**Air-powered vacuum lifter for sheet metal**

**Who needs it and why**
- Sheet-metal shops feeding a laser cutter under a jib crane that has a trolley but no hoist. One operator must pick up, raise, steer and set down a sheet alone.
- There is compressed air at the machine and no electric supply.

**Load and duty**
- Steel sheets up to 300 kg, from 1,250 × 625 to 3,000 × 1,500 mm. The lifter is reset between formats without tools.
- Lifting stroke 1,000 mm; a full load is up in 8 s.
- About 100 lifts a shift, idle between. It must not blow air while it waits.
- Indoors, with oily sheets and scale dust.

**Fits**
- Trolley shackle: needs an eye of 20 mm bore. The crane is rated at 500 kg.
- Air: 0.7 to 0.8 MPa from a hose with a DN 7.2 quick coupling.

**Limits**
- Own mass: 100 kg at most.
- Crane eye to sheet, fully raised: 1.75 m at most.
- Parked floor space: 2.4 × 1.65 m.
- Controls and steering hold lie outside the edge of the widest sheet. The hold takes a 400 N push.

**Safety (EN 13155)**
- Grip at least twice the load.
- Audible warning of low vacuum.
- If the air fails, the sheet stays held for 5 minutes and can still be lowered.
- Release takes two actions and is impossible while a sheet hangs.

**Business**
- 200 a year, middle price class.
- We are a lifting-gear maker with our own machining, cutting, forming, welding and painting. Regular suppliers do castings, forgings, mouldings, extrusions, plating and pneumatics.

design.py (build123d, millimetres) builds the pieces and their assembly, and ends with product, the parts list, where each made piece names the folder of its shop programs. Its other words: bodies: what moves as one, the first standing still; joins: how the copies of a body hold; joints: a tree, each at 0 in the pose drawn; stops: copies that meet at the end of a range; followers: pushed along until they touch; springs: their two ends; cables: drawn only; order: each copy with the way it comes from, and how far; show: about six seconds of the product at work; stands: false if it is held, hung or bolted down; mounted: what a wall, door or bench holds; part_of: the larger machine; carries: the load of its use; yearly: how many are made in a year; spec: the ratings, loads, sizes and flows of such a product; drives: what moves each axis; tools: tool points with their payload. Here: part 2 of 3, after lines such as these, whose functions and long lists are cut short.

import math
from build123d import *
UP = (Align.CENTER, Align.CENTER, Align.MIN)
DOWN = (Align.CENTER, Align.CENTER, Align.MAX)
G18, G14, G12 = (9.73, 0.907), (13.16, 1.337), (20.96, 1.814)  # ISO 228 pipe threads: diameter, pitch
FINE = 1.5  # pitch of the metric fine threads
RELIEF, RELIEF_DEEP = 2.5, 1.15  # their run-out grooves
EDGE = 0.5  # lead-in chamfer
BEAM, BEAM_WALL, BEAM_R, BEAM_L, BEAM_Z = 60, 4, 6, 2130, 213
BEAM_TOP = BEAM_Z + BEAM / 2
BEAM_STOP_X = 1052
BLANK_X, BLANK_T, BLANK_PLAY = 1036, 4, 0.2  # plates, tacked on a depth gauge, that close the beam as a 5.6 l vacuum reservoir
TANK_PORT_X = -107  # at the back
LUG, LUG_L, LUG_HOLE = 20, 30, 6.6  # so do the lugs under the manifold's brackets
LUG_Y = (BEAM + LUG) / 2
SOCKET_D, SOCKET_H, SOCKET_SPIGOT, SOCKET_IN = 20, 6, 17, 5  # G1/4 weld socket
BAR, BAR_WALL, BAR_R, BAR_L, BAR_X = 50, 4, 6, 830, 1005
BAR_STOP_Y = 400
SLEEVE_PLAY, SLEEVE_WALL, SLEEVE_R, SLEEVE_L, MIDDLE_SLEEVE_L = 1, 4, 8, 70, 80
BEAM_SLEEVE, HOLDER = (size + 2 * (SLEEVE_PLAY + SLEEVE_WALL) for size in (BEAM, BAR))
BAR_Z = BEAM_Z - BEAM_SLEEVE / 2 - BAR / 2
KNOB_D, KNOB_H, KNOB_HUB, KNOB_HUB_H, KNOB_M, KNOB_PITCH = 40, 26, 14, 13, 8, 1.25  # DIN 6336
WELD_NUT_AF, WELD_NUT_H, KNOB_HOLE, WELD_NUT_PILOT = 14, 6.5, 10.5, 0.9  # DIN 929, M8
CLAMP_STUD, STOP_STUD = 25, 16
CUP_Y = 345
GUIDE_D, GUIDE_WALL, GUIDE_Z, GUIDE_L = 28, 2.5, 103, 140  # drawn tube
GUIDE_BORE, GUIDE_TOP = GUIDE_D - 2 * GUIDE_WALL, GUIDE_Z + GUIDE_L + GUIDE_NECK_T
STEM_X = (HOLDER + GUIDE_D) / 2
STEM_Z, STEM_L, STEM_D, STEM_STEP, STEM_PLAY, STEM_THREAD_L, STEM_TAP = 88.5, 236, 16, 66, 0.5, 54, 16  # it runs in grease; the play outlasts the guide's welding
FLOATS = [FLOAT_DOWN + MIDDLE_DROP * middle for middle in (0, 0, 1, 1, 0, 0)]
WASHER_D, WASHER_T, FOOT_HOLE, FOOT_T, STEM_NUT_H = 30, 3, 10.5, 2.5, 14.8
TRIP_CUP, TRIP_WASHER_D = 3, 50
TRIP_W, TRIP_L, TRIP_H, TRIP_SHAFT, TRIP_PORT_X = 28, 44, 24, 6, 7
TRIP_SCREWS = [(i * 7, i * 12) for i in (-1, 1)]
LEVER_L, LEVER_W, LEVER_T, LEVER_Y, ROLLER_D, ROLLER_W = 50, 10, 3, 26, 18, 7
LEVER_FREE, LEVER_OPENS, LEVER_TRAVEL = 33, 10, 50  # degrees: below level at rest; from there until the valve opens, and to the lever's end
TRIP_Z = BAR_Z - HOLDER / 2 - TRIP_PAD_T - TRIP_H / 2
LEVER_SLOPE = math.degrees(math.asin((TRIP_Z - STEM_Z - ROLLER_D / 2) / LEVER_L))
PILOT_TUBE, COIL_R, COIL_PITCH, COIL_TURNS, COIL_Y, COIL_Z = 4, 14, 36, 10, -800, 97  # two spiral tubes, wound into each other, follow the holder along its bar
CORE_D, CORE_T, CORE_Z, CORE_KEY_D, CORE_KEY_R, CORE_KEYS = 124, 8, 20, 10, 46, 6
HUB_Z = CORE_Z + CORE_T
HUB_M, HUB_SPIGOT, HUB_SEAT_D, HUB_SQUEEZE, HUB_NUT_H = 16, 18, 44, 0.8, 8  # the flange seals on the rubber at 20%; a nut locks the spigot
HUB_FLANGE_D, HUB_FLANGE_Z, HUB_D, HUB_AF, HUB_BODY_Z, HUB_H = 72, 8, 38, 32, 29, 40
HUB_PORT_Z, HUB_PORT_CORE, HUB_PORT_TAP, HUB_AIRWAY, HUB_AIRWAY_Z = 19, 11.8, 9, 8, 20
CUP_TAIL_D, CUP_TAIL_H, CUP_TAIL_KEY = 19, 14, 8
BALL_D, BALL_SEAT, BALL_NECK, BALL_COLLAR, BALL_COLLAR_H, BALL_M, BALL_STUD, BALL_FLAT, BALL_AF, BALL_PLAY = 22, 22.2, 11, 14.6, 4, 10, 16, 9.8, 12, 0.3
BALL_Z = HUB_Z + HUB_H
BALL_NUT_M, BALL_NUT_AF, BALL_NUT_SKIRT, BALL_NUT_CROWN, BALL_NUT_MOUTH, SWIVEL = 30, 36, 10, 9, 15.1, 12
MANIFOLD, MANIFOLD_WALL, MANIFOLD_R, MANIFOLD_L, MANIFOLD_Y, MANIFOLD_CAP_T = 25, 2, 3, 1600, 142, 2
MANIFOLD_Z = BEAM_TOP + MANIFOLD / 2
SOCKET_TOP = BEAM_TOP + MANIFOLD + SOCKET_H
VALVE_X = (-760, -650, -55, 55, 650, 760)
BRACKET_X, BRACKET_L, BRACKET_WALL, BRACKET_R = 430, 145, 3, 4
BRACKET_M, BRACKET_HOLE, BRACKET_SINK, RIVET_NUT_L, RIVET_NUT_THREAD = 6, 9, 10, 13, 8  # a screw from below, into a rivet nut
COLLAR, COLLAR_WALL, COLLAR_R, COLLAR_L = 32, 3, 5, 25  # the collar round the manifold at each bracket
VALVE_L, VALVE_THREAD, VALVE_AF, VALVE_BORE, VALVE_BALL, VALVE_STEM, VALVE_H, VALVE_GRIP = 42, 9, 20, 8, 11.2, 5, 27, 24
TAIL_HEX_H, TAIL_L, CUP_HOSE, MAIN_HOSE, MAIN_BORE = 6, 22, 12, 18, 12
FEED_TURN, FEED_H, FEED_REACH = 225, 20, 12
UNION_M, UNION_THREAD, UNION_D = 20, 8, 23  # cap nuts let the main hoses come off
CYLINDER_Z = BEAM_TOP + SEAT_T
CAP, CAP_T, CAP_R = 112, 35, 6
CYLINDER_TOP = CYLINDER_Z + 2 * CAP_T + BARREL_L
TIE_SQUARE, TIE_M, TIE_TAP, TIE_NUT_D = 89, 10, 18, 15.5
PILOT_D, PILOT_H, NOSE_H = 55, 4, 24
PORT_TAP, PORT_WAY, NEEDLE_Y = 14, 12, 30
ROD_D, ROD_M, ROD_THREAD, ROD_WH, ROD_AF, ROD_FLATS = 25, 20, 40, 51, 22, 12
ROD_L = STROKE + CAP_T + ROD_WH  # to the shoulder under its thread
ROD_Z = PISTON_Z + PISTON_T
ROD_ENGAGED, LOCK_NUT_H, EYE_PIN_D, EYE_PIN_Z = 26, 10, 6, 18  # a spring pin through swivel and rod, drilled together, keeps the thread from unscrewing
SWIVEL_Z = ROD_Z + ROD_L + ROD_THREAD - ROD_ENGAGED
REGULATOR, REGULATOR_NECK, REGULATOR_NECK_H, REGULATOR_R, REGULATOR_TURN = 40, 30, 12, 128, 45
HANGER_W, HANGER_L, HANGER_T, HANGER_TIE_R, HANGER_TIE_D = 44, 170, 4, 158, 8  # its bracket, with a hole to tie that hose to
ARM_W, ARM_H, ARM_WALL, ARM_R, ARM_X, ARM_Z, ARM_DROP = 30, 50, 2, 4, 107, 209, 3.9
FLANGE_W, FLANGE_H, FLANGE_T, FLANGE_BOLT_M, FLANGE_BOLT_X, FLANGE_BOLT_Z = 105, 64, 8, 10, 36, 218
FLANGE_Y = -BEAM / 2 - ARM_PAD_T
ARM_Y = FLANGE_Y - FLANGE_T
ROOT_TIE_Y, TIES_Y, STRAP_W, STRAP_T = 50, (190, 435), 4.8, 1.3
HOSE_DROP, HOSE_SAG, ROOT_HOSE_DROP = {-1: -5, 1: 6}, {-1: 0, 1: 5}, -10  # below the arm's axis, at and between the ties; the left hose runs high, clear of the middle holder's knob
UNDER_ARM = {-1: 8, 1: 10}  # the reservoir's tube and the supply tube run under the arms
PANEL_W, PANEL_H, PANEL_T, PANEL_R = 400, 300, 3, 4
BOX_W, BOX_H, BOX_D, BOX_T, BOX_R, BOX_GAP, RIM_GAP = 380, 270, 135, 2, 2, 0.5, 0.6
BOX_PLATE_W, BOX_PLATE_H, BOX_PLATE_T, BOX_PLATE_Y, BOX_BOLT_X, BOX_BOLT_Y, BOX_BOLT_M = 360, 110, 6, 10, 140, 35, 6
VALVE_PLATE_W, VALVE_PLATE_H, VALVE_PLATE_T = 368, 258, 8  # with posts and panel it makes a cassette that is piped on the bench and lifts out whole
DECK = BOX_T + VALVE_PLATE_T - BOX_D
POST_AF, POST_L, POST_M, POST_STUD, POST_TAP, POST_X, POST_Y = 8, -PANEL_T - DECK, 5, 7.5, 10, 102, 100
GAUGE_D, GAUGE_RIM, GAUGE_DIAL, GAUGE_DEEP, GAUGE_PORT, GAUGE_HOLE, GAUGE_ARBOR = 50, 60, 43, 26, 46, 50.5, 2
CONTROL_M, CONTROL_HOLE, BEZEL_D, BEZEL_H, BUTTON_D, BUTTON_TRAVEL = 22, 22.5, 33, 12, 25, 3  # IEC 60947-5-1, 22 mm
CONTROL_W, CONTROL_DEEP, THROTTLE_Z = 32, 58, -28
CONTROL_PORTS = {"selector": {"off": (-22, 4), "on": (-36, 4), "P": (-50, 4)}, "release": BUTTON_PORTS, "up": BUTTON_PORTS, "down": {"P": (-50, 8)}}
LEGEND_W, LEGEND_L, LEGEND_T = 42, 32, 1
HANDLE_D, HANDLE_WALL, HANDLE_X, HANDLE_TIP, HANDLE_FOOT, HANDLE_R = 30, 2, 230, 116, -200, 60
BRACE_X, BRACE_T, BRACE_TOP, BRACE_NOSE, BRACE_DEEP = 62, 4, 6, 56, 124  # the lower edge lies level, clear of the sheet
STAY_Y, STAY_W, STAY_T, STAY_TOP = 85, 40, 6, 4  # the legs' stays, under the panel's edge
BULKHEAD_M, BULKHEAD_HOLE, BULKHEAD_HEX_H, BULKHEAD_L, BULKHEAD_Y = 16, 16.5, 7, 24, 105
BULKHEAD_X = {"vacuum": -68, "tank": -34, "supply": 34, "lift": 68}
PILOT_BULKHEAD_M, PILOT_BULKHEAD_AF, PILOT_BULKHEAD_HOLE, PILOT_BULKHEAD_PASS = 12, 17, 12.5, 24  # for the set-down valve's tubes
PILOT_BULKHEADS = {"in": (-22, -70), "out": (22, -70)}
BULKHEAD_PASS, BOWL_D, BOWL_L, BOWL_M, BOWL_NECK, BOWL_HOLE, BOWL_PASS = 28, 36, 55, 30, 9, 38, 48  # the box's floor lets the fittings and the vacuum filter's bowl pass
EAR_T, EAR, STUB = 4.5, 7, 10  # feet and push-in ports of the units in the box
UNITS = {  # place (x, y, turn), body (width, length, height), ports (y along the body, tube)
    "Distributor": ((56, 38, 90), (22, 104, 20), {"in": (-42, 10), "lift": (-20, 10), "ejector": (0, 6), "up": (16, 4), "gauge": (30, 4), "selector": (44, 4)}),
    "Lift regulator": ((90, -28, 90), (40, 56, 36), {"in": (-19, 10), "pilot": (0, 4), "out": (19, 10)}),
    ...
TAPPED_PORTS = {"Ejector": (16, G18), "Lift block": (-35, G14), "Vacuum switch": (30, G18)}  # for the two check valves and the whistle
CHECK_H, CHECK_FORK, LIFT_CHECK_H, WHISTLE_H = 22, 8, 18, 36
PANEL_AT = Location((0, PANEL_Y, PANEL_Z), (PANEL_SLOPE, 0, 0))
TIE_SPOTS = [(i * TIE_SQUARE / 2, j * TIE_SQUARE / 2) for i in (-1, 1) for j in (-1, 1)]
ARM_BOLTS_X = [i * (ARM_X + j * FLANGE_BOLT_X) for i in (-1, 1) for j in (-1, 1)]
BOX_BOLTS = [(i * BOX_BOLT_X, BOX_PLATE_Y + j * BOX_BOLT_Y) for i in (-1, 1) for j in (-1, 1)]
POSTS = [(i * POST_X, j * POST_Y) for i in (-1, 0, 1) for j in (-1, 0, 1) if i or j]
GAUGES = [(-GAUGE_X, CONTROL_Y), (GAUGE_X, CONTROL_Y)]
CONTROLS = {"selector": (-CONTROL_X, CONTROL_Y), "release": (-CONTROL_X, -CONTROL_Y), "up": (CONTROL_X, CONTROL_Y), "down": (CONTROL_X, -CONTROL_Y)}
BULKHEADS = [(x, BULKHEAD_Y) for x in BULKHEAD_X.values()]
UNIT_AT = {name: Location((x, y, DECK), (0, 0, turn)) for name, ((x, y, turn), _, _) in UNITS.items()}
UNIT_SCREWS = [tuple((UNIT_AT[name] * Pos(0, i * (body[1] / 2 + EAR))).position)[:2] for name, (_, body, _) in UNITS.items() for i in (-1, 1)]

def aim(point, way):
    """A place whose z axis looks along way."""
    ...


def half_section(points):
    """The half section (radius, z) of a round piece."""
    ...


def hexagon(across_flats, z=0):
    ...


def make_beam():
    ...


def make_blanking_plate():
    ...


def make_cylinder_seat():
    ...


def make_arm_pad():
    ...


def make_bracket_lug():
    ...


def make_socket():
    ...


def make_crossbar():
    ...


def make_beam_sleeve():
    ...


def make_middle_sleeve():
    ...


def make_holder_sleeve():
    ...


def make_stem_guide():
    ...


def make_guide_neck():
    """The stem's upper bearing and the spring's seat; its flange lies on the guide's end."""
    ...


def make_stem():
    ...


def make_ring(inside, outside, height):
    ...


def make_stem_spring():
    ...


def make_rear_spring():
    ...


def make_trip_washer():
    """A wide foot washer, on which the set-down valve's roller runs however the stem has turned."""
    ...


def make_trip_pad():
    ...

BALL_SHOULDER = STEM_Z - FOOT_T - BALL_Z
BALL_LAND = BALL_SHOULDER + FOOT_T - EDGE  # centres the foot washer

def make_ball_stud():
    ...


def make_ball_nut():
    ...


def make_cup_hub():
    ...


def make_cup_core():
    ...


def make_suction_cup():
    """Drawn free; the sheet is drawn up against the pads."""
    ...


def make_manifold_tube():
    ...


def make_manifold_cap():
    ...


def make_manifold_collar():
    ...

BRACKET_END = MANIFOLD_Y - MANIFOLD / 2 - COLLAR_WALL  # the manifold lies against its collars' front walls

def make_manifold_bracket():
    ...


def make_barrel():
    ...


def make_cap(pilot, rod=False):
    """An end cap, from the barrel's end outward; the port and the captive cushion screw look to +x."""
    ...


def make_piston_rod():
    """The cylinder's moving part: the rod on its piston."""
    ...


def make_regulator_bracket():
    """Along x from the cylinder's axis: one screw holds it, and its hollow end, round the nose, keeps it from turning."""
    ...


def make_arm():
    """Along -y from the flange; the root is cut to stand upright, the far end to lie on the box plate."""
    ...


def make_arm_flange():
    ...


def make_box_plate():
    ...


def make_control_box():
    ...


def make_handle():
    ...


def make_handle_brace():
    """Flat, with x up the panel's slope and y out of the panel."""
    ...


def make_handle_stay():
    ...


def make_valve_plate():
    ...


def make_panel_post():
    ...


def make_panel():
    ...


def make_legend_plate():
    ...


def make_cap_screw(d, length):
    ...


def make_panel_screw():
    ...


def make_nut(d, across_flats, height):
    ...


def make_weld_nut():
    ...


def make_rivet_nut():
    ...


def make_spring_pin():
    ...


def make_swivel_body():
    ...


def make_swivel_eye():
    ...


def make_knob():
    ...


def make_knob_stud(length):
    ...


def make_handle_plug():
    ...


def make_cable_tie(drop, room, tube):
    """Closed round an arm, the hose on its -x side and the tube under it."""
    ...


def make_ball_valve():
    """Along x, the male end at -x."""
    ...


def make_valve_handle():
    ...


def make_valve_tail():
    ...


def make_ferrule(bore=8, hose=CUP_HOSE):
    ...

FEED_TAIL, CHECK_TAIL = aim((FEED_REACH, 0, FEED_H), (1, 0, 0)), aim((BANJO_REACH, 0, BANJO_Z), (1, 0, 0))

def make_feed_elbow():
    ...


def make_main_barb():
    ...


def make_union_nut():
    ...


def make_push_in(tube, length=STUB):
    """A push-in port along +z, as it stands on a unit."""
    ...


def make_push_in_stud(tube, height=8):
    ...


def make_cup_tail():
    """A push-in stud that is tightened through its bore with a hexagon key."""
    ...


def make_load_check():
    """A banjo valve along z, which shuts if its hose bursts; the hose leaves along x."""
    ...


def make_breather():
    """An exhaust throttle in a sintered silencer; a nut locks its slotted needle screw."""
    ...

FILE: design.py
def make_bulkhead(tube, hose=False, size=BULKHEAD_M, across_flats=22):
    """Its hexagon seats on z = 0 outside the box; the push-in port inside looks to -z."""
    with BuildPart() as union:
        Cylinder(size / 2, BULKHEAD_L - 5, align=DOWN)
        extrude(hexagon(across_flats), BULKHEAD_HEX_H)
        add(Location((0, 0, STUB - BULKHEAD_L), (180, 0, 0)) * make_push_in(tube))
        add(Pos(0, 0, BULKHEAD_HEX_H) * (make_main_barb() if hose else make_push_in(tube)))
        with Locations(Location((0, 0, -BULKHEAD_L), (180, 0, 0))):
            CounterBoreHole(tube / 2 - 1, tube / 2, STUB)
    return union.part


def make_air_plug():
    with BuildPart() as plug:
        revolve(half_section([(0, -8), (G14[0] / 2, -8), (G14[0] / 2, 7), (6, 7), (6, 14), (4.7, 15), (4.7, 18), (6, 19), (6, 22), (5, 23), (5, 28), (0, 28)]), Axis.Z)
        extrude(hexagon(17), 7)
        Hole(3.6)
    return plug.part


def make_unit(name):
    """A valve or block on two feet, with its push-in ports on top."""
    _, (width, length, height), ports = UNITS[name]
    with BuildPart() as unit:
        with BuildSketch():
            RectangleRounded(width, length, 3)
        extrude(amount=height)
        with BuildSketch():
            SlotCenterToCenter(length + 2 * EAR, 10, rotation=90)
            with GridLocations(0, length + 2 * EAR, 1, 2):
                Circle(2.25, mode=Mode.SUBTRACT)
        extrude(amount=EAR_T)
        for y, tube in ports.values():
            add(Pos(0, y, height) * make_push_in(tube))
        if name.endswith("valve"):  # joints of the pilot caps
            with BuildSketch(Plane.XZ):
                Rectangle(width + 2, height + 1, align=(Align.CENTER, Align.MIN))
                Rectangle(width - 2, height - 1, align=(Align.CENTER, Align.MIN), mode=Mode.SUBTRACT)
            joint = extrude(amount=0.5, both=True, mode=Mode.PRIVATE)
            add([Pos(0, i * (length / 2 - 16)) * joint for i in (-1, 1)], mode=Mode.SUBTRACT)
        if name == "Ejector":  # its silencer
            with Locations(aim((-width / 2, -12, height / 2), (-1, 0, 0))):
                Cone(6, 4.5, 11, align=UP)
        if name == "Vacuum filter":
            Cylinder(BOWL_M / 2, BOWL_NECK + 2, align=UP, mode=Mode.SUBTRACT)
        if name in TAPPED_PORTS:
            y, (d, _) = TAPPED_PORTS[name]
            with Locations((0, y, height)):
                Hole(d / 2, 9)
    return unit.part


TRIP_PORTS = {port: aim((i * TRIP_PORT_X, -TRIP_L / 2, 0), (0, -1, 0)) for port, i in (("in", -1), ("out", 1))}


def make_set_down_valve():
    """About its shaft, which leaves along +y; the ports look to -y. Shut, it vents its outlet."""
    with BuildPart() as valve:
        with BuildSketch():
            RectangleRounded(TRIP_W, TRIP_L, 2)
            with Locations(*TRIP_SCREWS):
                Circle(2.25, mode=Mode.SUBTRACT)
        extrude(amount=TRIP_H / 2, both=True)
        with Locations(aim((0, LEVER_Y - EDGE, 0), (0, 1, 0))):
            Cylinder(TRIP_SHAFT, LEVER_Y - EDGE - TRIP_L / 2, align=DOWN)
            Hole(TRIP_SHAFT / 2 + 0.05, 10)
        add([port * make_push_in(PILOT_TUBE) for port in TRIP_PORTS.values()])
        with Locations(aim((-TRIP_W / 2, 0, 0), (-1, 0, 0))):
            Cone(4, 3, 4, align=UP)  # the exhaust's silencer
    return valve.part


def make_set_down_lever():
    """Along x from its shaft."""
    # The roller, which turns on its pin, is drawn as one with the lever
    with BuildPart() as lever:
        with BuildSketch(Plane.XZ.offset(-LEVER_Y - LEVER_T)):
            with Locations((LEVER_L / 2, 0)):
                SlotCenterToCenter(LEVER_L, LEVER_W)
        extrude(amount=LEVER_T)
        with Locations(*[aim((x, LEVER_Y, 0), (0, -1, 0)) for x in (0, LEVER_L)]):
            Cylinder(TRIP_SHAFT / 2, ROLLER_W + 3, align=UP)
        with Locations(aim((LEVER_L, LEVER_Y - 2, 0), (0, -1, 0))):
            Cylinder(ROLLER_D / 2, ROLLER_W, align=UP)
    return lever.part


def make_filter_bowl():
    """With its element; it screws into the filter's head from behind the box."""
    with BuildPart() as bowl:
        revolve(half_section([(0, BOWL_NECK), (BOWL_M / 2, BOWL_NECK), (BOWL_M / 2, 0), (BOWL_D / 2, 0), (BOWL_D / 2, 5 - BOWL_L), (BOWL_D / 2 - 5, -BOWL_L), (0, -BOWL_L)]), Axis.Z)
        revolve(half_section([(8, -2), (BOWL_D / 2 - 2, -2), (BOWL_D / 2 - 2, 6 - BOWL_L), (BOWL_D / 2 - 6, 2 - BOWL_L), (0, 2 - BOWL_L), (0, 15 - BOWL_L), (8, 15 - BOWL_L)]), Axis.Z, mode=Mode.SUBTRACT)
    return bowl.part


def make_whistle():
    with BuildPart() as whistle:
        Cylinder(G18[0] / 2, 7, align=DOWN)
        extrude(hexagon(14), 12)
        Cylinder(6, WHISTLE_H, align=UP)
        with Locations((0, 0, WHISTLE_H)):
            Hole(4.5, 18)
        with Locations((6, 0, WHISTLE_H - 15)):
            Box(6, 8, 4, mode=Mode.SUBTRACT)  # its mouth
    return whistle.part


def make_check_valve():
    with BuildPart() as valve:
        Cylinder(G18[0] / 2, 7, align=DOWN)
        extrude(hexagon(15), CHECK_H - 8)
        with BuildSketch(Plane.XY.offset(CHECK_H - 8)):
            SlotCenterToCenter(2 * CHECK_FORK, 14, rotation=90)
        extrude(amount=8)
        add([Pos(0, i * CHECK_FORK, CHECK_H) * make_push_in(8) for i in (-1, 1)])
    return valve.part


def make_regulator():
    """About the axis of its ports, x; the neck for the bracket is on top."""
    with BuildPart() as body:
        Box(REGULATOR, REGULATOR, REGULATOR)
        fillet(body.edges().filter_by(Axis.Z), 6)
        Cylinder(REGULATOR_NECK / 2, REGULATOR / 2 + REGULATOR_NECK_H, align=UP)
        with Locations(*[aim((i * REGULATOR / 2, 0, 0), (i, 0, 0)) for i in (-1, 1)]):
            CounterBoreHole(4, G14[0] / 2, 11, REGULATOR / 2)
    return body.part


def make_regulator_knob():
    with BuildPart() as knob:
        revolve(half_section([(0, 0), (12, 0), (12, 4), (14, 4), (13, 26), (0, 26)]), Axis.Z)
        with PolarLocations(14.5, 10):
            Cylinder(2, 60, mode=Mode.SUBTRACT)
    return knob.part


def make_regulator_bowl():
    with BuildPart() as bowl:
        revolve(half_section([(0, 0), (18, 0), (17, 52), (10, 62), (4, 62), (4, 72), (0, 72)]), Axis.Z)
        revolve(half_section([(0, 30), (8, 30), (8, 3), (15.5, 3), (14.5, 51), (9, 59), (0, 59)]), Axis.Z, mode=Mode.SUBTRACT)
    return bowl.part


NECK_L = 14


def make_bezel():
    with BuildPart() as bezel:
        revolve(half_section([(7.1, -NECK_L), (CONTROL_M / 2, -NECK_L), (CONTROL_M / 2, 0), (BEZEL_D / 2, 0), (BEZEL_D / 2, BEZEL_H - 2), (BEZEL_D / 2 - 2, BEZEL_H), (BUTTON_D / 2 + 0.1, BEZEL_H),
                              (BUTTON_D / 2 + 0.1, 6 - BUTTON_TRAVEL), (5.1, 6 - BUTTON_TRAVEL), (5.1, -4), (7.1, -4)]), Axis.Z)
    return bezel.part


def make_button(selector=False):
    with BuildPart() as button:
        revolve(half_section([(0, -7), (7, -7), (7, -4), (5, -4), (5, 6), (BUTTON_D / 2, 6), (BUTTON_D / 2, BEZEL_H + 1), (BUTTON_D / 2 - 2, BEZEL_H + 2), (0, BEZEL_H + 2)]), Axis.Z)
        if selector:
            with BuildSketch(Plane.XY.offset(BEZEL_H + 2)):
                SlotOverall(BUTTON_D, 7, rotation=135)
            extrude(amount=11, taper=4)
    return button.part


def make_control_valve(name):
    """Hangs on the neck of its head, from the panel's back at z = 0; the ports look to +x."""
    with BuildPart() as valve:
        with BuildSketch():
            RectangleRounded(CONTROL_W, CONTROL_W, 4)
        extrude(amount=-CONTROL_DEEP)
        Hole(CONTROL_M / 2, NECK_L - 2)
        add([aim((CONTROL_W / 2, 0, z + PANEL_T), (1, 0, 0)) * make_push_in(tube) for z, tube in CONTROL_PORTS[name].values()])
        if name == "down":  # the exhaust throttle
            with Locations(aim((CONTROL_W / 2, 0, THROTTLE_Z + PANEL_T), (1, 0, 0))):
                Cone(7, 5, 18, align=UP)
    return valve.part


def make_gauge_case():
    glass, lip = GAUGE_DIAL / 2 + 1, GAUGE_DIAL / 2
    with BuildPart() as case:
        revolve(half_section([(0, STUB - GAUGE_PORT), (7, STUB - GAUGE_PORT), (7, -GAUGE_DEEP), (GAUGE_D / 2, -GAUGE_DEEP), (GAUGE_D / 2, 0), (GAUGE_RIM / 2, 0), (GAUGE_RIM / 2, 2), (GAUGE_D / 2, 5),
                              (lip, 5), (lip, 4), (glass, 4), (glass, 2.5), (lip, 2.5), (lip, 0), (glass, 0), (glass, -1), (GAUGE_ARBOR / 2, -1), (GAUGE_ARBOR / 2, 1.8), (0, 1.8)]), Axis.Z)
        add(Location((0, 0, STUB - GAUGE_PORT), (180, 0, 0)) * make_push_in(4))
    return case.part


def make_gauge_dial():
    with BuildPart() as dial:
        Cylinder(GAUGE_DIAL / 2 + 1, 1, align=DOWN)
        Hole(GAUGE_ARBOR)
        with PolarLocations(GAUGE_DIAL / 2 - 4, 11, -45, 297):
            Box(4, 0.7, 0.6, mode=Mode.SUBTRACT)
    return dial.part


def make_gauge_pointer():
    with BuildPart() as pointer:
        with BuildSketch(Plane.XY.offset(0.3)):
            Circle(3)
            Polygon((-7, -1.4), (17, -0.4), (17, 0.4), (-7, 1.4), align=None)
            Circle(GAUGE_ARBOR / 2, mode=Mode.SUBTRACT)
        extrude(amount=1.5)
    return pointer.part


def make_gauge_window():
    with BuildPart() as window:
        with Locations((0, 0, 2.5)):
            Cylinder(GAUGE_DIAL / 2 + 1, 1.5, align=UP)
    return window.part


# ---- Places

BARS = [(-BAR_X, 0), (0, 0), (BAR_X, 180)]  # x, and the turn that brings the stems inboard
HOLDERS = [Location((x, y, BAR_Z), (0, 0, turn)) for x, turn in BARS for y in (-CUP_Y, CUP_Y)]
STEMS = [Pos((holder * Pos(STEM_X, 0, -BAR_Z)).position) for holder in HOLDERS]
CUPS = [stem * Rot(0, 0, turn) for stem, turn in zip(STEMS, (10, -10, 40, 215, 150, 190))]  # each port looks toward its hose
CUP_PORTS = [cup * aim((HUB_AF / 2, 0, HUB_Z + HUB_PORT_Z), (1, 0, 0)) for cup in CUPS]
TRIP_AT = HOLDERS[TRIP_CUP - 1] * Pos(0, 0, TRIP_Z - BAR_Z)
FEET = [stem * Pos(0, 0, STEM_Z - FOOT_T) for stem in STEMS]
BEAM_SLEEVES = [Location((x, 0, BEAM_Z), (0, 0, -90)) for x in (-BAR_X, BAR_X)]
SLEEVES = [(place, HOLDER) for place in HOLDERS] + [(place, BEAM_SLEEVE) for place in BEAM_SLEEVES] + [(Pos(0, 0, BAR_Z), HOLDER)]
WELD_NUTS = [place * aim((-size / 2, 0, 0), (-1, 0, 0)) for place, size in SLEEVES]
CLAMP_KNOBS = [nut * Pos(0, 0, CLAMP_STUD - SLEEVE_WALL - SLEEVE_PLAY) for nut in WELD_NUTS]
STOP_KNOBS = [Pos(x, y, BAR_Z + BAR / 2) for x, _ in BARS for y in (-BAR_STOP_Y, BAR_STOP_Y)] + [Pos(x, 0, BEAM_TOP) for x in (-BEAM_STOP_X, BEAM_STOP_X)]
STOP_NUTS = [knob * aim((0, 0, -wall), (0, 0, -1)) for knob, wall in zip(STOP_KNOBS, [BAR_WALL] * 6 + [BEAM_WALL] * 2)]  # inside the tubes
VALVES = [Plane((x, MANIFOLD_Y, SOCKET_TOP + VALVE_L / 2 - VALVE_THREAD), (0, 0, 1), (0, -1, 0)).location for x in VALVE_X]
HANGER = Location((0, 0, CYLINDER_TOP), (0, 0, REGULATOR_TURN))
REGULATOR_AT = Pos((HANGER * Pos(REGULATOR_R, 0, -REGULATOR / 2)).position)
REGULATOR_OUTLET = REGULATOR_AT * aim((-REGULATOR / 2, 0, 0), (-1, 0, 0))
VALVES.append(REGULATOR_AT * aim(((REGULATOR + VALVE_L) / 2 - VALVE_THREAD, 0, 0), (0, -1, 0)))
VALVE_OUTLETS = [valve * aim((VALVE_L / 2, 0, 0), (1, 0, 0)) for valve in VALVES]
FEED = Location((0, MANIFOLD_Y, SOCKET_TOP), (0, 0, FEED_TURN))
TANK_PORT = aim((TANK_PORT_X, BEAM / 2, BEAM_Z), (0, 1, 0))
BOTTOM_CAP, TOP_CAP = aim((0, 0, CYLINDER_Z + CAP_T), (0, 0, -1)), Pos(0, 0, CYLINDER_TOP - CAP_T)
LOWER_PORT, UPPER_PORT = (aim((CAP / 2, 0, z), (1, 0, 0)) for z in (CYLINDER_Z + CAP_T / 2, CYLINDER_TOP - CAP_T / 2))
ARMS = [Location((x, ARM_Y, ARM_Z), (ARM_DROP, 0, 0)) for x in (-ARM_X, ARM_X)]
(LEFT_ROOT_TIE, *LEFT_TIES), (RIGHT_ROOT_TIE, *RIGHT_TIES) = ([arm * Location((0, -y, 0), (90, turn, 0)) for y in (ROOT_TIE_Y, *TIES_Y)] for arm, turn in zip(ARMS, (180, 0)))
BULKHEAD_AT = {name: PANEL_AT * aim((x, BULKHEAD_Y, BOX_T - BOX_D), (0, 0, -1)) for name, x in BULKHEAD_X.items()}
PILOT_BULKHEAD_AT = {port: PANEL_AT * aim((x, y, BOX_T - BOX_D), (0, 0, -1)) for port, (x, y) in PILOT_BULKHEADS.items()}
CONTROL_AT = {name: PANEL_AT * Location((x, y, 0), (0, 0, 0 if x < 0 else 180)) for name, (x, y) in CONTROLS.items()}
GAUGE_AT = [PANEL_AT * Pos(x, y) for x, y in GAUGES]
CHECK_VALVE, LIFT_CHECK, WHISTLE = (PANEL_AT * UNIT_AT[name] * Pos(0, y, UNITS[name][1][2]) for name, (y, _) in TAPPED_PORTS.items())
MAIN_TAILS = [BULKHEAD_AT["vacuum"] * Pos(0, 0, BULKHEAD_HEX_H), BULKHEAD_AT["lift"] * Pos(0, 0, BULKHEAD_HEX_H), FEED * FEED_TAIL, UPPER_PORT * CHECK_TAIL]
CUP_TAILS = [port * Pos(0, 0, CUP_TAIL_H) for port in CUP_PORTS]
VALVE_TAILS = [outlet * Pos(0, 0, TAIL_HEX_H) for outlet in VALVE_OUTLETS[:6]]


# ---- Hoses and tubes

def mouth(place, out=0):
    """Point and outward direction of a port."""
    plane = Plane(place)
    return plane.origin + plane.z_dir * out, plane.z_dir


def hose(start, points, end):
    """A free hose from port to port: at each point it runs midway between the two stretches that meet there."""
    spots = [start[0], *(Vector(p) for p in points), end[0]]
    ways = [((b - a).normalized() * (c - b).length + (c - b).normalized() * (b - a).length).normalized() for a, b, c in zip(spots, spots[1:], spots[2:])]
    return list(zip(spots, [start[1], *ways, -end[1]]))


def piped(start, out, corners, back, end, radius):
    """A tube in the box: straight out of each port, with an arc at every corner."""
    spots = [start[0], start[0] + start[1] * out, *((PANEL_AT * Pos(p)).position for p in corners), end[0] + end[1] * back, end[0]]
    way = [start]
    for a, b, c in zip(spots, spots[1:], spots[2:]):
        into, onward = (b - a).normalized(), (c - b).normalized()
        half = math.radians(into.get_angle(onward)) / 2
        lead, crown = radius * math.tan(half), b + (onward - into).normalized() * radius * (1 / math.cos(half) - 1)
        way += [(b - into * lead, into), (crown, (into + onward).normalized()), (b + onward * lead, onward)]
    return [*way, (end[0], -end[1])]


def along_arm(side, y, drop, d):
    return (ARMS[side > 0] * Pos(-side * (ARM_W + d + 0.4) / 2, -y, -drop)).position


def under_arm(side, y):
    return (ARMS[side > 0] * Pos(0, -y, -(ARM_H + UNDER_ARM[side] + 0.4) / 2)).position


def spiral(port, side):
    """One of the two spiral tubes, from its bulkhead to the set-down valve, with six points to a turn."""
    coil = []
    for k in range(6 * COIL_TURNS + 1):
        c, s = side * math.cos(k * math.pi / 3), side * math.sin(k * math.pi / 3)
        coil.append((Vector(COIL_R * c, COIL_Y + COIL_PITCH * k / 6, COIL_Z + COIL_R * s), Vector(-s, COIL_PITCH / (2 * math.pi * COIL_R), c).normalized()))
    lead, ahead = Vector(0, 1.5 * COIL_R, side * COIL_R), Vector(0, 1, 0)
    end, outward = mouth(TRIP_AT * TRIP_PORTS[port], STUB)
    return [mouth(PILOT_BULKHEAD_AT[port], BULKHEAD_HEX_H + STUB), (coil[0][0] - lead, ahead), *coil, (coil[-1][0] + lead, ahead), (end, -outward)]


def mirrored(points):
    return [(-x, y, z) for x, y, z in points]


PORTS = {f"{name} {port}": mouth(PANEL_AT * UNIT_AT[name] * Pos(0, y, body[2]), STUB) for name, (_, body, ports) in UNITS.items() for port, (y, _) in ports.items()}
PORTS |= {f"{name} {port}": mouth(CONTROL_AT[name] * aim((CONTROL_W / 2, 0, z), (1, 0, 0)), STUB) for name, ports in CONTROL_PORTS.items() for port, (z, _) in ports.items()}
PORTS |= {"Lift check": mouth(LIFT_CHECK, LIFT_CHECK_H + STUB)}
PORTS |= {f"Check valve {port}": mouth(CHECK_VALVE * Pos(0, i * CHECK_FORK, CHECK_H), STUB) for port, i in (("tank", 1), ("grip", -1))}
PORTS |= {f"{name} bulkhead": mouth(place * Rot(180, 0, 0), BULKHEAD_L) for name, place in BULKHEAD_AT.items()}
PORTS |= {f"set-down {port} bulkhead": mouth(place * Rot(180, 0, 0), BULKHEAD_L) for port, place in PILOT_BULKHEAD_AT.items()}
PORTS |= {f"{name} gauge": mouth(place * Rot(180, 0, 0), GAUGE_PORT) for name, place in zip(("vacuum", "pressure"), GAUGE_AT)}
PIPING = [  # tube, from, straight run, corners, straight run, to
    (10, "supply bulkhead", 23, [], 58, "Distributor in"),
    (10, "Distributor lift", 11, [(80, 7, -14)], 16, "Lift regulator in"),
    (10, "Lift regulator out", 90, [], 19, "Lift valve P"),
    (10, "Lift valve A", 21, [], 65, "Lift check"),
    (10, "Lift block hose", 43, [], 43, "lift bulkhead"),
    (10, "Vacuum filter out", 20, [(110, 121, -51)], 32, "vacuum bulkhead"),
    (8, "Lift block down", 27, [], 18, "down P"),
    (8, "Check valve tank", 43, [], 21, "tank bulkhead"),
    (8, "Check valve grip", 32, [(-65, 0, -22)], 16, "Grip valve in"),
    (8, "Grip valve out", 34, [], 51, "Vacuum filter in"),
    (6, "Distributor ejector", 20, [], 33, "Ejector P"),
    (4, "Distributor up", 11, [], 14, "up P"),
    (4, "up on", 16, [], 12, "Lift valve up"),
    (4, "Distributor selector", 35, [], 33, "selector P"),
    (4, "selector on", 6, [], 56, "Grip valve grip"),
    (4, "selector off", 30, [], 30, "release P"),
    (4, "release on", 29, [], 11, "Load sensor in"),
    (4, "Load sensor out", 20, [(-82, -26, -84)], 26, "set-down in bulkhead"),
    (4, "set-down out bulkhead", 52, [], 26, "Grip valve release"),
    (4, "Lift block sensor", 32, [], 15, "Load sensor load"),
    (4, "Lift block switch", 16, [], 17, "Vacuum switch P"),
    (4, "Vacuum switch good", 10, [], 31, "Lift regulator pilot"),
    (4, "Vacuum filter tap", 17, [(119, 74, -80)], 24, "Vacuum switch cups"),
    (4, "Vacuum switch gauge", 69, [], 29, "vacuum gauge"),
    (4, "Distributor gauge", 11, [], 19, "pressure gauge"),
]

FAR_HOSE = [(-655, 152, 380), (-694, 184, 400), (-736, 196, 370), (-742, 192, 288), (-744, 192, 200), (-755, 232, 112), (-810, 300, 56)]
CUP_HOSES = [  # its valve, the points that the frame carries, the points that hang
    (0, [(-746, 144, 390), (-696, 156, 418), (-644, 174, 388), (-632, 184, 305), (-652, 174, 232), (-688, 110, 218), (-692, 22, 256), (-680, -60, 246)], [(-668, -140, 188), (-678, -200, 124), (-718, -255, 74), (-795, -302, 49)]),
    (1, FAR_HOSE[:5], FAR_HOSE[5:]),
    (2, [(-43, 144, 390), (6, 154, 418), (58, 174, 388), (80, 186, 305), (104, 174, 232), (152, 108, 220), (186, 24, 256), (210, -56, 248)], [(224, -122, 190), (212, -190, 116), (152, -256, 58)]),
    (3, [(48, 152, 378), (14, 180, 400), (-24, 202, 372), (-30, 202, 292), (-30, 200, 200)], [(-46, 228, 118), (-40, 274, 62)]),
    (5, [(746, 144, 392), (702, 156, 422), (654, 178, 392), (662, 186, 305), (688, 174, 232), (748, 108, 220), (812, 24, 256), (848, -58, 246)], [(858, -138, 180), (852, -212, 112), (866, -276, 60)]),
    (4, mirrored(FAR_HOSE[:5]), mirrored(FAR_HOSE[5:])),
]


def main_run(side):
    """The yellow hose's points along an arm, from the box to the beam."""
    drop = HOSE_DROP[side]
    ties = [along_arm(side, y + step, drop, MAIN_HOSE) for y in TIES_Y[::-1] for step in (15, -15)]
    return [(side * 70, -696, 164), (side * 76, -605, 162 - drop), *ties, along_arm(side, 115, HOSE_SAG[side], MAIN_HOSE), along_arm(side, ROOT_TIE_Y, ROOT_HOSE_DROP, MAIN_HOSE + 1)]


def thin_run(side):
    """The tube's points under an arm, and on under its flange."""
    ties = [under_arm(side, y + step) for y in (*TIES_Y[::-1], ROOT_TIE_Y + 15) for step in (15, -15)]
    return [(side * 40, -710, 156), (side * 66, -645, 132), (side * 98, -570, 138), *ties, (side * ARM_X, -80, 176), (side * ARM_X, -45, 168)]


CLEAR, YELLOW = "#d9d0dc plastic", "#f0d22e plastic"
# Air, 0.7 to 0.8 MPa, regulator locked at 0.65 to spare the crane; there is no electric supply. The lifter alone needs 0.11 MPa, with 300 kg 0.51 MPa and 520 l/min.
#   plug > shut-off valve > filter-regulator > clear tube > distributor > lift regulator, ejector, up button, selector, pressure gauge
# Up: the button pilots the lift valve. Lift regulator > lift valve and its throttle > lift check > lift block > right hose > upper chamber.
#   The lift regulator stays 0.17 MPa above its pilot. With -60 kPa at the cups, the vacuum switch makes the lift block's pressure that pilot:
#   the drop across the throttle is then the same up to about 275 kg (300 kg leave 0.14 MPa), so the speed is metered on the way in. With less vacuum the pilot is vented,
#   and 0.17 MPa raises the empty lifter and at most 45 kg more.
#   The lower chamber breathes through an exhaust throttle, so its air brakes the lifter when a stuck sheet breaks free or a load is lost.
# Down: the button's own valve lets the lift block out through a throttle. It needs no supply, so a load can be set down when the air has failed.
# Warning (EN 13155): with too little vacuum, the vacuum switch opens the lift block to the whistle, whose check valve opens at the pressure of a 52 kg load.
#   It blows on the cylinder's own air, and the load sinks slowly meanwhile.
# Release: selector off > release button > load sensor > spiral tube > set-down valve > spiral tube > the grip valve's release pilot. Selector on > grip pilot.
#   The sensor passes only under 0.07 MPa in the lift block, so the lifter cannot jump. The set-down valve passes only while the frame rests on its cups:
#   a hanging sheet cannot be let go, whether air, the top cap at the stroke's end or the shut load check carries it.
# Vacuum: the ejector keeps the beam at -70 to -80 kPa, whatever the selector says. Ejector > check valve > beam and grip valve > filter,
#   vacuum switch and gauge > left hose > manifold > six ball valves > cups
# Stop: with the buttons let go, lift check and down valve lock the chamber; the load check on the cylinder shuts if the hose bursts.
# Pipe threads are made up with anaerobic sealant. The supply hose belongs to the crane, is tied to the regulator's bracket and ends at the plug
cables = [{"d": d, "finish": "blue plastic", "through": [["frame", p, way] for p, way in piped(PORTS[a], out, corners, back, PORTS[b], 3.3 * d)]} for d, a, out, corners, back, b in PIPING]
cables += [{"d": d, "finish": finish, "through": [["frame", p, way] for p, way in hose(start, points, end)]} for d, finish, start, points, end in [
    (MAIN_HOSE, YELLOW, mouth(MAIN_TAILS[0], TAIL_L), [*main_run(-1), (-84, -50, 256), (-84, 6, 276), (-72, 62, 287)], mouth(MAIN_TAILS[2], TAIL_L)),
    (MAIN_HOSE, YELLOW, mouth(MAIN_TAILS[1], TAIL_L), [*main_run(1), (83, -58, 260), (86, -32, 340), (88, -20, 480), (93, -20, 900), (102, -20, 1150), (92, -14, 1250)], mouth(MAIN_TAILS[3], TAIL_L)),
    (UNDER_ARM[-1], YELLOW, mouth(BULKHEAD_AT["tank"], BULKHEAD_HEX_H + STUB), [*thin_run(-1), *[(-ARM_X, y, z) for y, z in ((5, 155), (46, 147), (76, 155), (89, 180), (79, 204))]], mouth(TANK_PORT, SOCKET_H + 8 + STUB)),
    (UNDER_ARM[1], CLEAR, mouth(BULKHEAD_AT["supply"], BULKHEAD_HEX_H + STUB),
     [*thin_run(1), (102, 22, 168), (92, 66, 208), (82, 74, 290), (66, 72, 420), (45, 74, 560), (0, 85, 810), (-72, 85, 950), (-130, 85, 1042), (-153, 85, 1150), (-128, 85, 1253), (-85, 86, 1319), (-27, 88, 1367)],
     mouth(REGULATOR_OUTLET, 8 + STUB)),
]]
for k, (valve, carried, hanging) in enumerate(CUP_HOSES):
    way = hose(mouth(VALVE_TAILS[valve], TAIL_L), carried + hanging, mouth(CUP_TAILS[k], STUB))
    owners = ["frame"] * (len(carried) + 1) + [f"holder {k + 1}"] * len(hanging) + [f"cup {k + 1}"]
    cables.append({"d": CUP_HOSE, "finish": CLEAR, "through": [[owner, p, direction] for owner, (p, direction) in zip(owners, way)]})
for way in (spiral("in", -1), spiral("out", 1)):
    cables.append({"d": PILOT_TUBE, "finish": CLEAR, "through": [["frame" if 2 * k < len(way) else f"holder {TRIP_CUP}", p, direction] for k, (p, direction) in enumerate(way)]})


if __name__ == "__main__":
    def copies(piece, places):
        return [place * piece for place in places]

    knob, socket = make_knob(), make_socket()
    assembly = Compound(children=[
        Pos(0, 0, ROD_Z) * make_piston_rod(),  # Piston rod-1
        Pos(0, 0, SWIVEL_Z - LOCK_NUT_H) * make_nut(ROD_M, 30, LOCK_NUT_H),  # Eye lock nut-1
        aim((0, 0, SWIVEL_Z + EYE_PIN_Z), (0, 1, 0)) * make_spring_pin(),  # Eye pin-1
        Pos(0, 0, SWIVEL_Z) * make_swivel_body(),  # Swivel body-1
        Pos(0, 0, SWIVEL_Z) * make_swivel_eye(),  # Swivel eye-1
        Pos(0, 0, CYLINDER_Z + CAP_T) * make_barrel(),  # Barrel-1
        BOTTOM_CAP * make_cap(PILOT_H),  # Bottom cap-1
        TOP_CAP * make_cap(NOSE_H, rod=True),  # Top cap-1
        HANGER * make_regulator_bracket(),  # Regulator bracket-1

        Pos(*TIE_SPOTS[-1], CYLINDER_TOP + HANGER_T) * make_cap_screw(TIE_M, 16),  # Regulator screw-1
        REGULATOR_AT * make_regulator(),  # Regulator-1
        REGULATOR_AT * Pos(0, 0, REGULATOR / 2 + REGULATOR_NECK_H) * make_regulator_knob(),  # Regulator knob-1
        REGULATOR_AT * aim((0, 0, -REGULATOR / 2), (0, 0, -1)) * make_regulator_bowl(),  # Regulator bowl-1
        REGULATOR_AT * Pos(0, 0, REGULATOR / 2 + HANGER_T) * make_nut(REGULATOR_NECK, 36, 6),  # Regulator nut-1
        REGULATOR_OUTLET * make_push_in_stud(UNDER_ARM[1]),  # Supply fitting-1
        LOWER_PORT * make_breather(),  # Breather-1
        UPPER_PORT * make_load_check(),  # Load check-1
        *copies(make_cap_screw(TIE_M, 30), [aim((x, y, BEAM_TOP), (0, 0, -1)) for x, y in TIE_SPOTS]),  # Seat screw
        Pos(0, 0, BEAM_Z) * make_beam(),  # Beam-1
        *copies(make_blanking_plate(), [aim((i * BLANK_X, 0, BEAM_Z), (i, 0, 0)) for i in (-1, 1)]),  # Blanking plate
        Pos(0, 0, BEAM_TOP) * make_cylinder_seat(),  # Cylinder seat-1
        *copies(make_arm_pad(), [aim((x, -BEAM / 2, BEAM_Z), (0, -1, 0)) for x in (-ARM_X, ARM_X)]),  # Arm pad
        *copies(make_bracket_lug(), [Pos(x, LUG_Y, BEAM_TOP - LUG_L) for x in (-BRACKET_X, BRACKET_X)]),  # Bracket lug
        TANK_PORT * socket,  # Tank socket-1
        TANK_PORT * Pos(0, 0, SOCKET_H) * make_push_in_stud(UNDER_ARM[-1]),  # Tank fitting-1
        Pos(0, 0, BAR_Z) * make_middle_sleeve(),  # Middle sleeve-1
        *copies(make_beam_sleeve(), BEAM_SLEEVES),  # Beam sleeve
        *copies(make_crossbar(), [Pos(x, 0, BAR_Z) for x, _ in BARS]),  # Crossbar
        *copies(make_holder_sleeve(), HOLDERS),  # Holder sleeve
        *copies(make_weld_nut(), WELD_NUTS[:6]),  # Holder nut
        *copies(make_weld_nut(), WELD_NUTS[6:] + STOP_NUTS),  # Frame nut
        *copies(knob, CLAMP_KNOBS),  # Clamp knob
        *copies(make_knob_stud(CLAMP_STUD), CLAMP_KNOBS),  # Clamp stud
        *copies(knob, STOP_KNOBS),  # Stop knob
        *copies(make_knob_stud(STOP_STUD), STOP_KNOBS),  # Stop stud
        *copies(make_stem_guide(), [stem * Pos(0, 0, GUIDE_Z) for stem in STEMS]),  # Stem guide
        *copies(make_guide_neck(), [stem * Pos(0, 0, GUIDE_Z + GUIDE_L) for stem in STEMS]),  # Guide neck
        *copies(make_ring(17, WASHER_D, WASHER_T), [stem * Pos(0, 0, GUIDE_TOP) for stem in STEMS]),  # Stem washer
        *copies(make_ring(FOOT_HOLE, WASHER_D, FOOT_T), FEET[:TRIP_CUP - 1] + FEET[TRIP_CUP:]),  # Foot washer
        FEET[TRIP_CUP - 1] * make_trip_washer(),  # Trip washer-1
        TRIP_AT * Pos(0, 0, TRIP_H / 2) * make_trip_pad(),  # Trip pad-1
        TRIP_AT * make_set_down_valve(),  # Set-down valve-1
        TRIP_AT * Rot(0, LEVER_SLOPE, 0) * make_set_down_lever(),  # Set-down lever-1
        *copies(make_cap_screw(4, 30), [TRIP_AT * aim((x, y, -TRIP_H / 2), (0, 0, -1)) for x, y in TRIP_SCREWS]),  # Trip screw
        *copies(make_stem(), [stem * Pos(0, 0, STEM_Z) for stem in STEMS]),  # Stem
        *copies(make_stem_spring(), [stem * Pos(0, 0, STEM_Z + STEM_STEP) for stem in STEMS[::2]]),  # Stem spring
        *copies(make_rear_spring(), [stem * Pos(0, 0, STEM_Z + STEM_STEP) for stem in STEMS[1::2]]),  # Rear spring
        *copies(make_nut(STEM_D, 24, STEM_NUT_H), [stem * Location((0, 0, GUIDE_TOP + WASHER_T + drop + k * STEM_NUT_H), (0, 0, 30 * k)) for k in (0, 1) for stem, drop in zip(STEMS, FLOATS)]),  # Stem nut
        *copies(make_ball_stud(), [stem * Pos(0, 0, BALL_Z) for stem in STEMS]),  # Ball stud
        *copies(make_ball_nut(), [cup * Pos(0, 0, BALL_Z) for cup in CUPS]),  # Ball nut
        *copies(make_cup_hub(), [cup * Pos(0, 0, HUB_Z) for cup in CUPS]),  # Cup hub
        *copies(make_nut(HUB_M, 24, HUB_NUT_H), [cup * Pos(0, 0, CORE_Z - HUB_NUT_H) for cup in CUPS]),  # Hub nut
        *copies(make_cup_core(), [cup * Pos(0, 0, CORE_Z) for cup in CUPS]),  # Cup core
        *copies(make_suction_cup(), CUPS),  # Suction cup
        *copies(make_cup_tail(), CUP_PORTS),  # Cup tail
        *copies(make_ferrule(), VALVE_TAILS),  # Hose ferrule
        Pos(0, MANIFOLD_Y, MANIFOLD_Z) * make_manifold_tube(),  # Manifold tube-1
        *copies(make_manifold_cap(), [aim((i * MANIFOLD_L / 2, MANIFOLD_Y, MANIFOLD_Z), (i, 0, 0)) for i in (-1, 1)]),  # Manifold cap
        *copies(socket, [Pos(x, MANIFOLD_Y, BEAM_TOP + MANIFOLD) for x in (*VALVE_X, 0)]),  # Manifold socket
        *copies(make_manifold_collar(), [Pos(x, BRACKET_END + COLLAR / 2, MANIFOLD_Z) for x in (-BRACKET_X, BRACKET_X)]),  # Manifold collar
        *copies(make_manifold_bracket(), [Pos(x, 0, MANIFOLD_Z) for x in (-BRACKET_X, BRACKET_X)]),  # Manifold bracket
        *copies(make_rivet_nut(), [Pos(x, LUG_Y, BEAM_TOP) for x in (-BRACKET_X, BRACKET_X)]),  # Bracket nut
        *copies(make_cap_screw(BRACKET_M, 45), [aim((x, LUG_Y, BEAM_TOP - LUG_L), (0, 0, -1)) for x in (-BRACKET_X, BRACKET_X)]),  # Bracket screw
        *copies(make_ball_valve(), VALVES),  # Ball valve
        *copies(make_valve_handle(), VALVES),  # Valve handle
        *copies(make_valve_tail(), VALVE_OUTLETS[:6]),  # Valve tail
        FEED * make_feed_elbow(),  # Feed elbow-1
        *copies(make_union_nut(), MAIN_TAILS),  # Union nut
        *copies(make_arm_flange(), [aim((x, FLANGE_Y, ARM_Z), (0, -1, 0)) for x in (-ARM_X, ARM_X)]),  # Arm flange
        *copies(make_cap_screw(FLANGE_BOLT_M, 20), [aim((x, ARM_Y, FLANGE_BOLT_Z), (0, -1, 0)) for x in ARM_BOLTS_X]),  # Flange screw
        *copies(make_arm(), ARMS),  # Arm
        *copies(make_cable_tie(HOSE_DROP[-1], 0.6, UNDER_ARM[-1]), LEFT_TIES),  # High tie
        *copies(make_cable_tie(HOSE_DROP[1], 0.6, UNDER_ARM[1]), RIGHT_TIES),  # Cable tie
        *copies(make_cable_tie(ROOT_HOSE_DROP, 3, UNDER_ARM[1]), [LEFT_ROOT_TIE, RIGHT_ROOT_TIE]),  # Root tie
        PANEL_AT * Pos(0, 0, -BOX_D - BOX_PLATE_T) * make_box_plate(),  # Box plate-1
        PANEL_AT * Pos(0, 0, -BOX_D) * make_control_box(),  # Control box-1
        *copies(make_handle_brace(), [PANEL_AT * Plane.YZ.offset(x - BRACE_T / 2).location for x in (-BRACE_X, BRACE_X)]),  # Handle brace
        *copies(make_handle_stay(), [PANEL_AT * Location((i * BOX_W / 2, STAY_Y, -STAY_TOP - STAY_T), (0, 0, 90 - 90 * i)) for i in (-1, 1)]),  # Handle stay
        PANEL_AT * make_handle(),  # Handle-1
        *copies(make_handle_plug(), [PANEL_AT * aim((x, HANDLE_TIP, 0), (0, 1, 0)) for x in (-HANDLE_X, HANDLE_X)]),  # Handle plug
        PANEL_AT * Pos(0, 0, DECK - VALVE_PLATE_T) * make_valve_plate(),  # Valve plate-1
        *copies(make_cap_screw(BOX_BOLT_M, 16), [PANEL_AT * aim((x, y, -BOX_D - BOX_PLATE_T), (0, 0, -1)) for x, y in BOX_BOLTS]),  # Box screw
        *copies(make_panel_post(), [PANEL_AT * Pos(x, y, DECK) for x, y in POSTS]),  # Panel post
        PANEL_AT * UNIT_AT["Lift valve"] * make_unit("Lift valve"),  # Lift valve-1
        PANEL_AT * UNIT_AT["Lift regulator"] * make_unit("Lift regulator"),  # Lift regulator-1
        PANEL_AT * UNIT_AT["Lift block"] * make_unit("Lift block"),  # Lift block-1
        LIFT_CHECK * make_push_in_stud(10, LIFT_CHECK_H),  # Lift check-1
        PANEL_AT * UNIT_AT["Load sensor"] * make_unit("Load sensor"),  # Load sensor-1
        PANEL_AT * UNIT_AT["Vacuum switch"] * make_unit("Vacuum switch"),  # Vacuum switch-1
        WHISTLE * make_whistle(),  # Whistle-1
        PANEL_AT * UNIT_AT["Grip valve"] * make_unit("Grip valve"),  # Grip valve-1
        PANEL_AT * UNIT_AT["Distributor"] * make_unit("Distributor"),  # Distributor-1
        PANEL_AT * UNIT_AT["Ejector"] * make_unit("Ejector"),  # Ejector-1
        CHECK_VALVE * make_check_valve(),  # Check valve-1
        PANEL_AT * UNIT_AT["Vacuum filter"] * make_unit("Vacuum filter"),  # Vacuum filter-1
        PANEL_AT * UNIT_AT["Vacuum filter"] * make_filter_bowl(),  # Filter window-1
        *copies(make_cap_screw(4, 10), [PANEL_AT * Pos(x, y, DECK + EAR_T) for x, y in UNIT_SCREWS]),  # Unit screw
        *copies(make_bulkhead(10, hose=True), [BULKHEAD_AT["vacuum"], BULKHEAD_AT["lift"]]),  # Hose bulkhead
        BULKHEAD_AT["tank"] * make_bulkhead(UNDER_ARM[-1]),  # Tube bulkhead-1
        BULKHEAD_AT["supply"] * make_bulkhead(UNDER_ARM[1]),  # Inlet bulkhead-1
        *copies(make_nut(BULKHEAD_M, 24, 8), [PANEL_AT * Pos(x, y, DECK) for x, y in BULKHEADS]),  # Bulkhead nut
        *copies(make_bulkhead(PILOT_TUBE, size=PILOT_BULKHEAD_M, across_flats=PILOT_BULKHEAD_AF), PILOT_BULKHEAD_AT.values()),  # Pilot bulkhead
        *copies(make_nut(PILOT_BULKHEAD_M, 18, 6), [PANEL_AT * Pos(x, y, DECK) for x, y in PILOT_BULKHEADS.values()]),  # Pilot nut
        VALVE_OUTLETS[6] * make_air_plug(),  # Air plug-1
        PANEL_AT * Pos(0, 0, -PANEL_T) * make_panel(),  # Panel-1
        *copies(make_panel_screw(), [PANEL_AT * Pos(x, y) for x, y in POSTS]),  # Panel screw
        *copies(make_legend_plate(), CONTROL_AT.values()),  # Legend plate
        CONTROL_AT["selector"] * Pos(0, 0, LEGEND_T) * make_bezel(),  # Selector bezel-1
        CONTROL_AT["selector"] * Pos(0, 0, LEGEND_T) * make_button(selector=True),  # Selector-1
        CONTROL_AT["selector"] * Pos(0, 0, -PANEL_T) * make_control_valve("selector"),  # Selector valve-1
        *copies(make_bezel(), [CONTROL_AT[name] * Pos(0, 0, LEGEND_T) for name in ("release", "up", "down")]),  # Button bezel
        *copies(make_button(), [CONTROL_AT[name] * Pos(0, 0, LEGEND_T) for name in ("release", "up")]),  # Red button
        CONTROL_AT["down"] * Pos(0, 0, LEGEND_T) * make_button(),  # Green button-1
        *copies(make_control_valve("up"), [CONTROL_AT[name] * Pos(0, 0, -PANEL_T) for name in ("release", "up")]),  # Button valve
        CONTROL_AT["down"] * Pos(0, 0, -PANEL_T) * make_control_valve("down"),  # Down valve-1
        GAUGE_AT[0] * make_gauge_case(),  # Vacuum gauge-1
        GAUGE_AT[0] * make_gauge_dial(),  # Vacuum dial-1
        GAUGE_AT[0] * Rot(0, 0, -45) * make_gauge_pointer(),  # Vacuum pointer-1
        GAUGE_AT[0] * make_gauge_window(),  # Vacuum window-1
        GAUGE_AT[1] * make_gauge_case(),  # Pressure gauge-1
        GAUGE_AT[1] * make_gauge_dial(),  # Pressure dial-1
        GAUGE_AT[1] * Rot(0, 0, 225) * make_gauge_pointer(),  # Pressure pointer-1
        GAUGE_AT[1] * make_gauge_window(),  # Pressure window-1
        *copies(make_ring(GAUGE_D, GAUGE_RIM, 6), [gauge * aim((0, 0, -PANEL_T), (0, 0, -1)) for gauge in GAUGE_AT]),  # Gauge nut
    ])

STEEL, STAINLESS, ALLOY = "mild steel S235", "stainless steel 304", "aluminium 6061-T6"
PAINT, ZINC, BRIGHT = "#eaa912 paint", "zinc steel", "stainless steel"
SIX, EIGHT = range(1, 7), range(1, 9)


def made(folder, material, finish, *threads):
    return {"folder": folder, "material": material, "finish": finish, **({"threads": list(threads)} if threads else {})}


def bought(name, material, finish, grams, *threads, **more):
    return {"bought": name, "material": material, "finish": finish, "grams": grams, **({"threads": list(threads)} if threads else {}), **more}


def thread(male, size, z0, z1, at=Pos()):
    return {"male": male, "d": size[0], "pitch": size[1], "from": (at * Pos(0, 0, z0)).position, "to": (at * Pos(0, 0, z1)).position}


def named(piece, numbers):
    return [f"{piece}-{k}" for k in numbers]


def put(names, way, travel, **more):
    return {"put": [names] if isinstance(names, str) else names, "from": way, "travel": travel, **more}


def onto(names, place, travel, sign=1):
    """Comes in along the z axis of its place."""
    return put(names, Plane(place).z_dir * sign, travel)


def into_tube(nut, end):
    """A weld nut goes in at a tube's open end and then sets its pilot into the hole."""
    return {"put": [nut], "path": [[0, 0, -2], Vector(end) * 45]}


M8, M10, M16F, M20F, UNION, M22F, M30F = (KNOB_M, KNOB_PITCH), (10, 1.5), (16, FINE), (ROD_M, FINE), (UNION_M, 1), (CONTROL_M, 1), (30, FINE)
ALONG_X = aim((0, 0, 0), (1, 0, 0))
CLAMP_KNOB, STOP_KNOB = (f"star knob 40, M8x{length} stud, DIN 6336" for length in (CLAMP_STUD, STOP_STUD))
BALL_VALVE, SWIVEL_EYE = "mini ball valve G1/4, male to female, T handle, 15 bar", "ball-bearing swivel eye, M20 x 1.5 female, bore 20, WLL 1 t"
CYLINDER = "profile air cylinder 100 x 1030, cushioned, 1 MPa, rod end and mountings to ISO 15552"
REGULATOR_UNIT, FILTER_UNIT = "filter-regulator G1/4, 0.05 to 0.85 MPa, 1500 l/min, with drain and key-locked knob, locked at 0.65 MPa", "vacuum filter with clear screw-off bowl, push-in ports"
BUTTON_HEAD, SELECTOR_HEAD = "22 mm push button head, flush, spring return", "22 mm selector head, two positions, detented"
SET_DOWN_VALVE = f"3/2 swivel-lever valve, normally shut, spring return, roller lever {LEVER_L}, opens at {LEVER_OPENS} of {LEVER_TRAVEL} degrees, 4 mm push-in"
GAUGE_UNITS = {"Vacuum": "panel gauge 50, -100 to 0 kPa, 4 mm push-in", "Pressure": "panel gauge 50, 0 to 1 MPa, 4 mm push-in"}
CAP_THREADS = [thread(False, G12, 0, -PORT_TAP, aim((CAP / 2, 0, CAP_T / 2), (1, 0, 0))), *[thread(False, M10, CAP_T - EDGE, CAP_T - TIE_TAP, Pos(spot)) for spot in TIE_SPOTS]]
PORT_THREAD = {name: thread(False, size, 0, -9, Pos(0, y, UNITS[name][1][2])) for name, (y, size) in TAPPED_PORTS.items()}

pieces = {
    "Beam": made("beam", STEEL, PAINT),
    "Blanking plate": made("blanking_plate", STEEL, PAINT),
    "Cylinder seat": made("cylinder_seat", STEEL, PAINT),
    "Arm pad": made("arm_pad", STEEL, PAINT),
    "Bracket lug": made("bracket_lug", STEEL, PAINT),
    "Tank socket": made("tank_socket", STEEL, PAINT),
    "Middle sleeve": made("middle_sleeve", STEEL, PAINT),
    "Beam sleeve": made("beam_sleeve", STEEL, PAINT),
    "Crossbar": made("crossbar", STEEL, PAINT),
    "Holder sleeve": made("holder_sleeve", STAINLESS, BRIGHT),
    "Stem guide": made("stem_guide", STAINLESS, BRIGHT),
    "Guide neck": made("guide_neck", STAINLESS, BRIGHT),
    "Stem": made("stem", "steel C45", ZINC, thread(False, M10, 0, STEM_TAP)),
    "Stem spring": made("stem_spring", "spring steel", ZINC),
    "Rear spring": made("rear_spring", "spring steel", ZINC),
    "Ball stud": made("ball_stud", "steel C45", ZINC, thread(True, M10, BALL_LAND + RELIEF, BALL_SHOULDER + BALL_STUD)),
    "Ball nut": made("ball_nut", "free-cutting steel 11SMnPb30", ZINC, thread(False, M30F, -BALL_NUT_SKIRT, -RELIEF)),
    "Cup hub": made("cup_hub", ALLOY, "aluminium", thread(True, M16F, -HUB_SPIGOT, -RELIEF), thread(True, M30F, HUB_BODY_Z + RELIEF, HUB_H)),
    "Cup core": made("cup_core", STEEL, ZINC, thread(False, M16F, 0, CORE_T)),
    "Suction cup": made("suction_cup", "rubber NBR", "black rubber"),
    "Manifold tube": made("manifold_tube", STAINLESS, BRIGHT),
    "Manifold cap": made("manifold_cap", STAINLESS, BRIGHT),
    "Manifold socket": made("manifold_socket", STAINLESS, BRIGHT),
    "Manifold collar": made("manifold_collar", STAINLESS, BRIGHT),
    "Manifold bracket": made("manifold_bracket", STAINLESS, BRIGHT),
    "Arm flange": made("arm_flange", STEEL, PAINT),
    "Arm": made("arm", STEEL, PAINT),
    "Box plate": made("box_plate", STEEL, PAINT),
    "Control box": made("control_box", "steel DC01", PAINT),
    "Handle brace": made("handle_brace", STEEL, PAINT),
    "Handle stay": made("handle_stay", STEEL, PAINT),
    "Handle": made("handle", STEEL, PAINT),
    "Valve plate": made("valve_plate", "aluminium 5052-H32", "aluminium", *[thread(False, (POST_M, 0.8), 0, VALVE_PLATE_T, Pos(spot)) for spot in POSTS]),
    "Panel post": made("panel_post", "brass C360", "brass", thread(True, (POST_M, 0.8), -POST_STUD, -1.2)),
    "Panel": made("panel", "aluminium 5052-H32", "#14387c paint"),
    "Legend plate": made("legend_plate", "aluminium 5052-H32", "white paint"),
    "Regulator bracket": made("regulator_bracket", STEEL, "#2b2e35 paint"),
    "Trip pad": made("trip_pad", STAINLESS, BRIGHT),
    "Trip washer": made("trip_washer", STAINLESS, BRIGHT),
    "Barrel": bought(CYLINDER, "aluminium 6063-T6", "anodised aluminium", 6480),
    "Bottom cap": bought(CYLINDER, "aluminium A380", "#2b2e35 paint", 1100, *CAP_THREADS),
    "Top cap": bought(CYLINDER, "aluminium A380", "#2b2e35 paint", 1150, *CAP_THREADS),
    "Piston rod": bought(CYLINDER, "steel C45", "chrome", 5015, thread(True, M20F, ROD_L, ROD_L + ROD_THREAD)),
    "Regulator screw": {"bought": "ISO4762 M10x16"},
    "Seat screw": {"bought": "ISO4762 M10x30", "finish": ZINC},
    "Flange screw": {"bought": "ISO4762 M10x20", "finish": ZINC},
    "Box screw": {"bought": "ISO4762 M6x16", "finish": ZINC},
    "Bracket screw": {"bought": "ISO4762 M6x45", "finish": ZINC},
    "Unit screw": {"bought": "ISO4762 M4x10"},
    "Trip screw": {"bought": "ISO4762 M4x30", "finish": ZINC},
    "Panel screw": {"bought": "ISO7380 M4x10", "finish": ZINC},
    "Stem nut": {"bought": "ISO4032 M16"},
    "Stem washer": {"bought": "ISO7089 M16"},
    "Eye lock nut": {"bought": "ISO4035 M20x1.5"},
    "Hub nut": {"bought": "ISO4035 M16x1.5", "finish": ZINC},
    "Bulkhead nut": {"bought": "ISO4035 M16x1.5"},
    "Pilot nut": {"bought": "ISO4035 M12x1"},
    "Foot washer": bought("large washer ISO 7093 M10, 30 x 2.5", "zinc steel", ZINC, 12),
    "Eye pin": bought("slotted spring pin ISO 8752 6 x 30", "spring steel", "blackened steel", 4),
    "Holder nut": bought("hexagon weld nut DIN 929 M8, A2", STAINLESS, BRIGHT, 6, thread(False, M8, 0, WELD_NUT_H)),
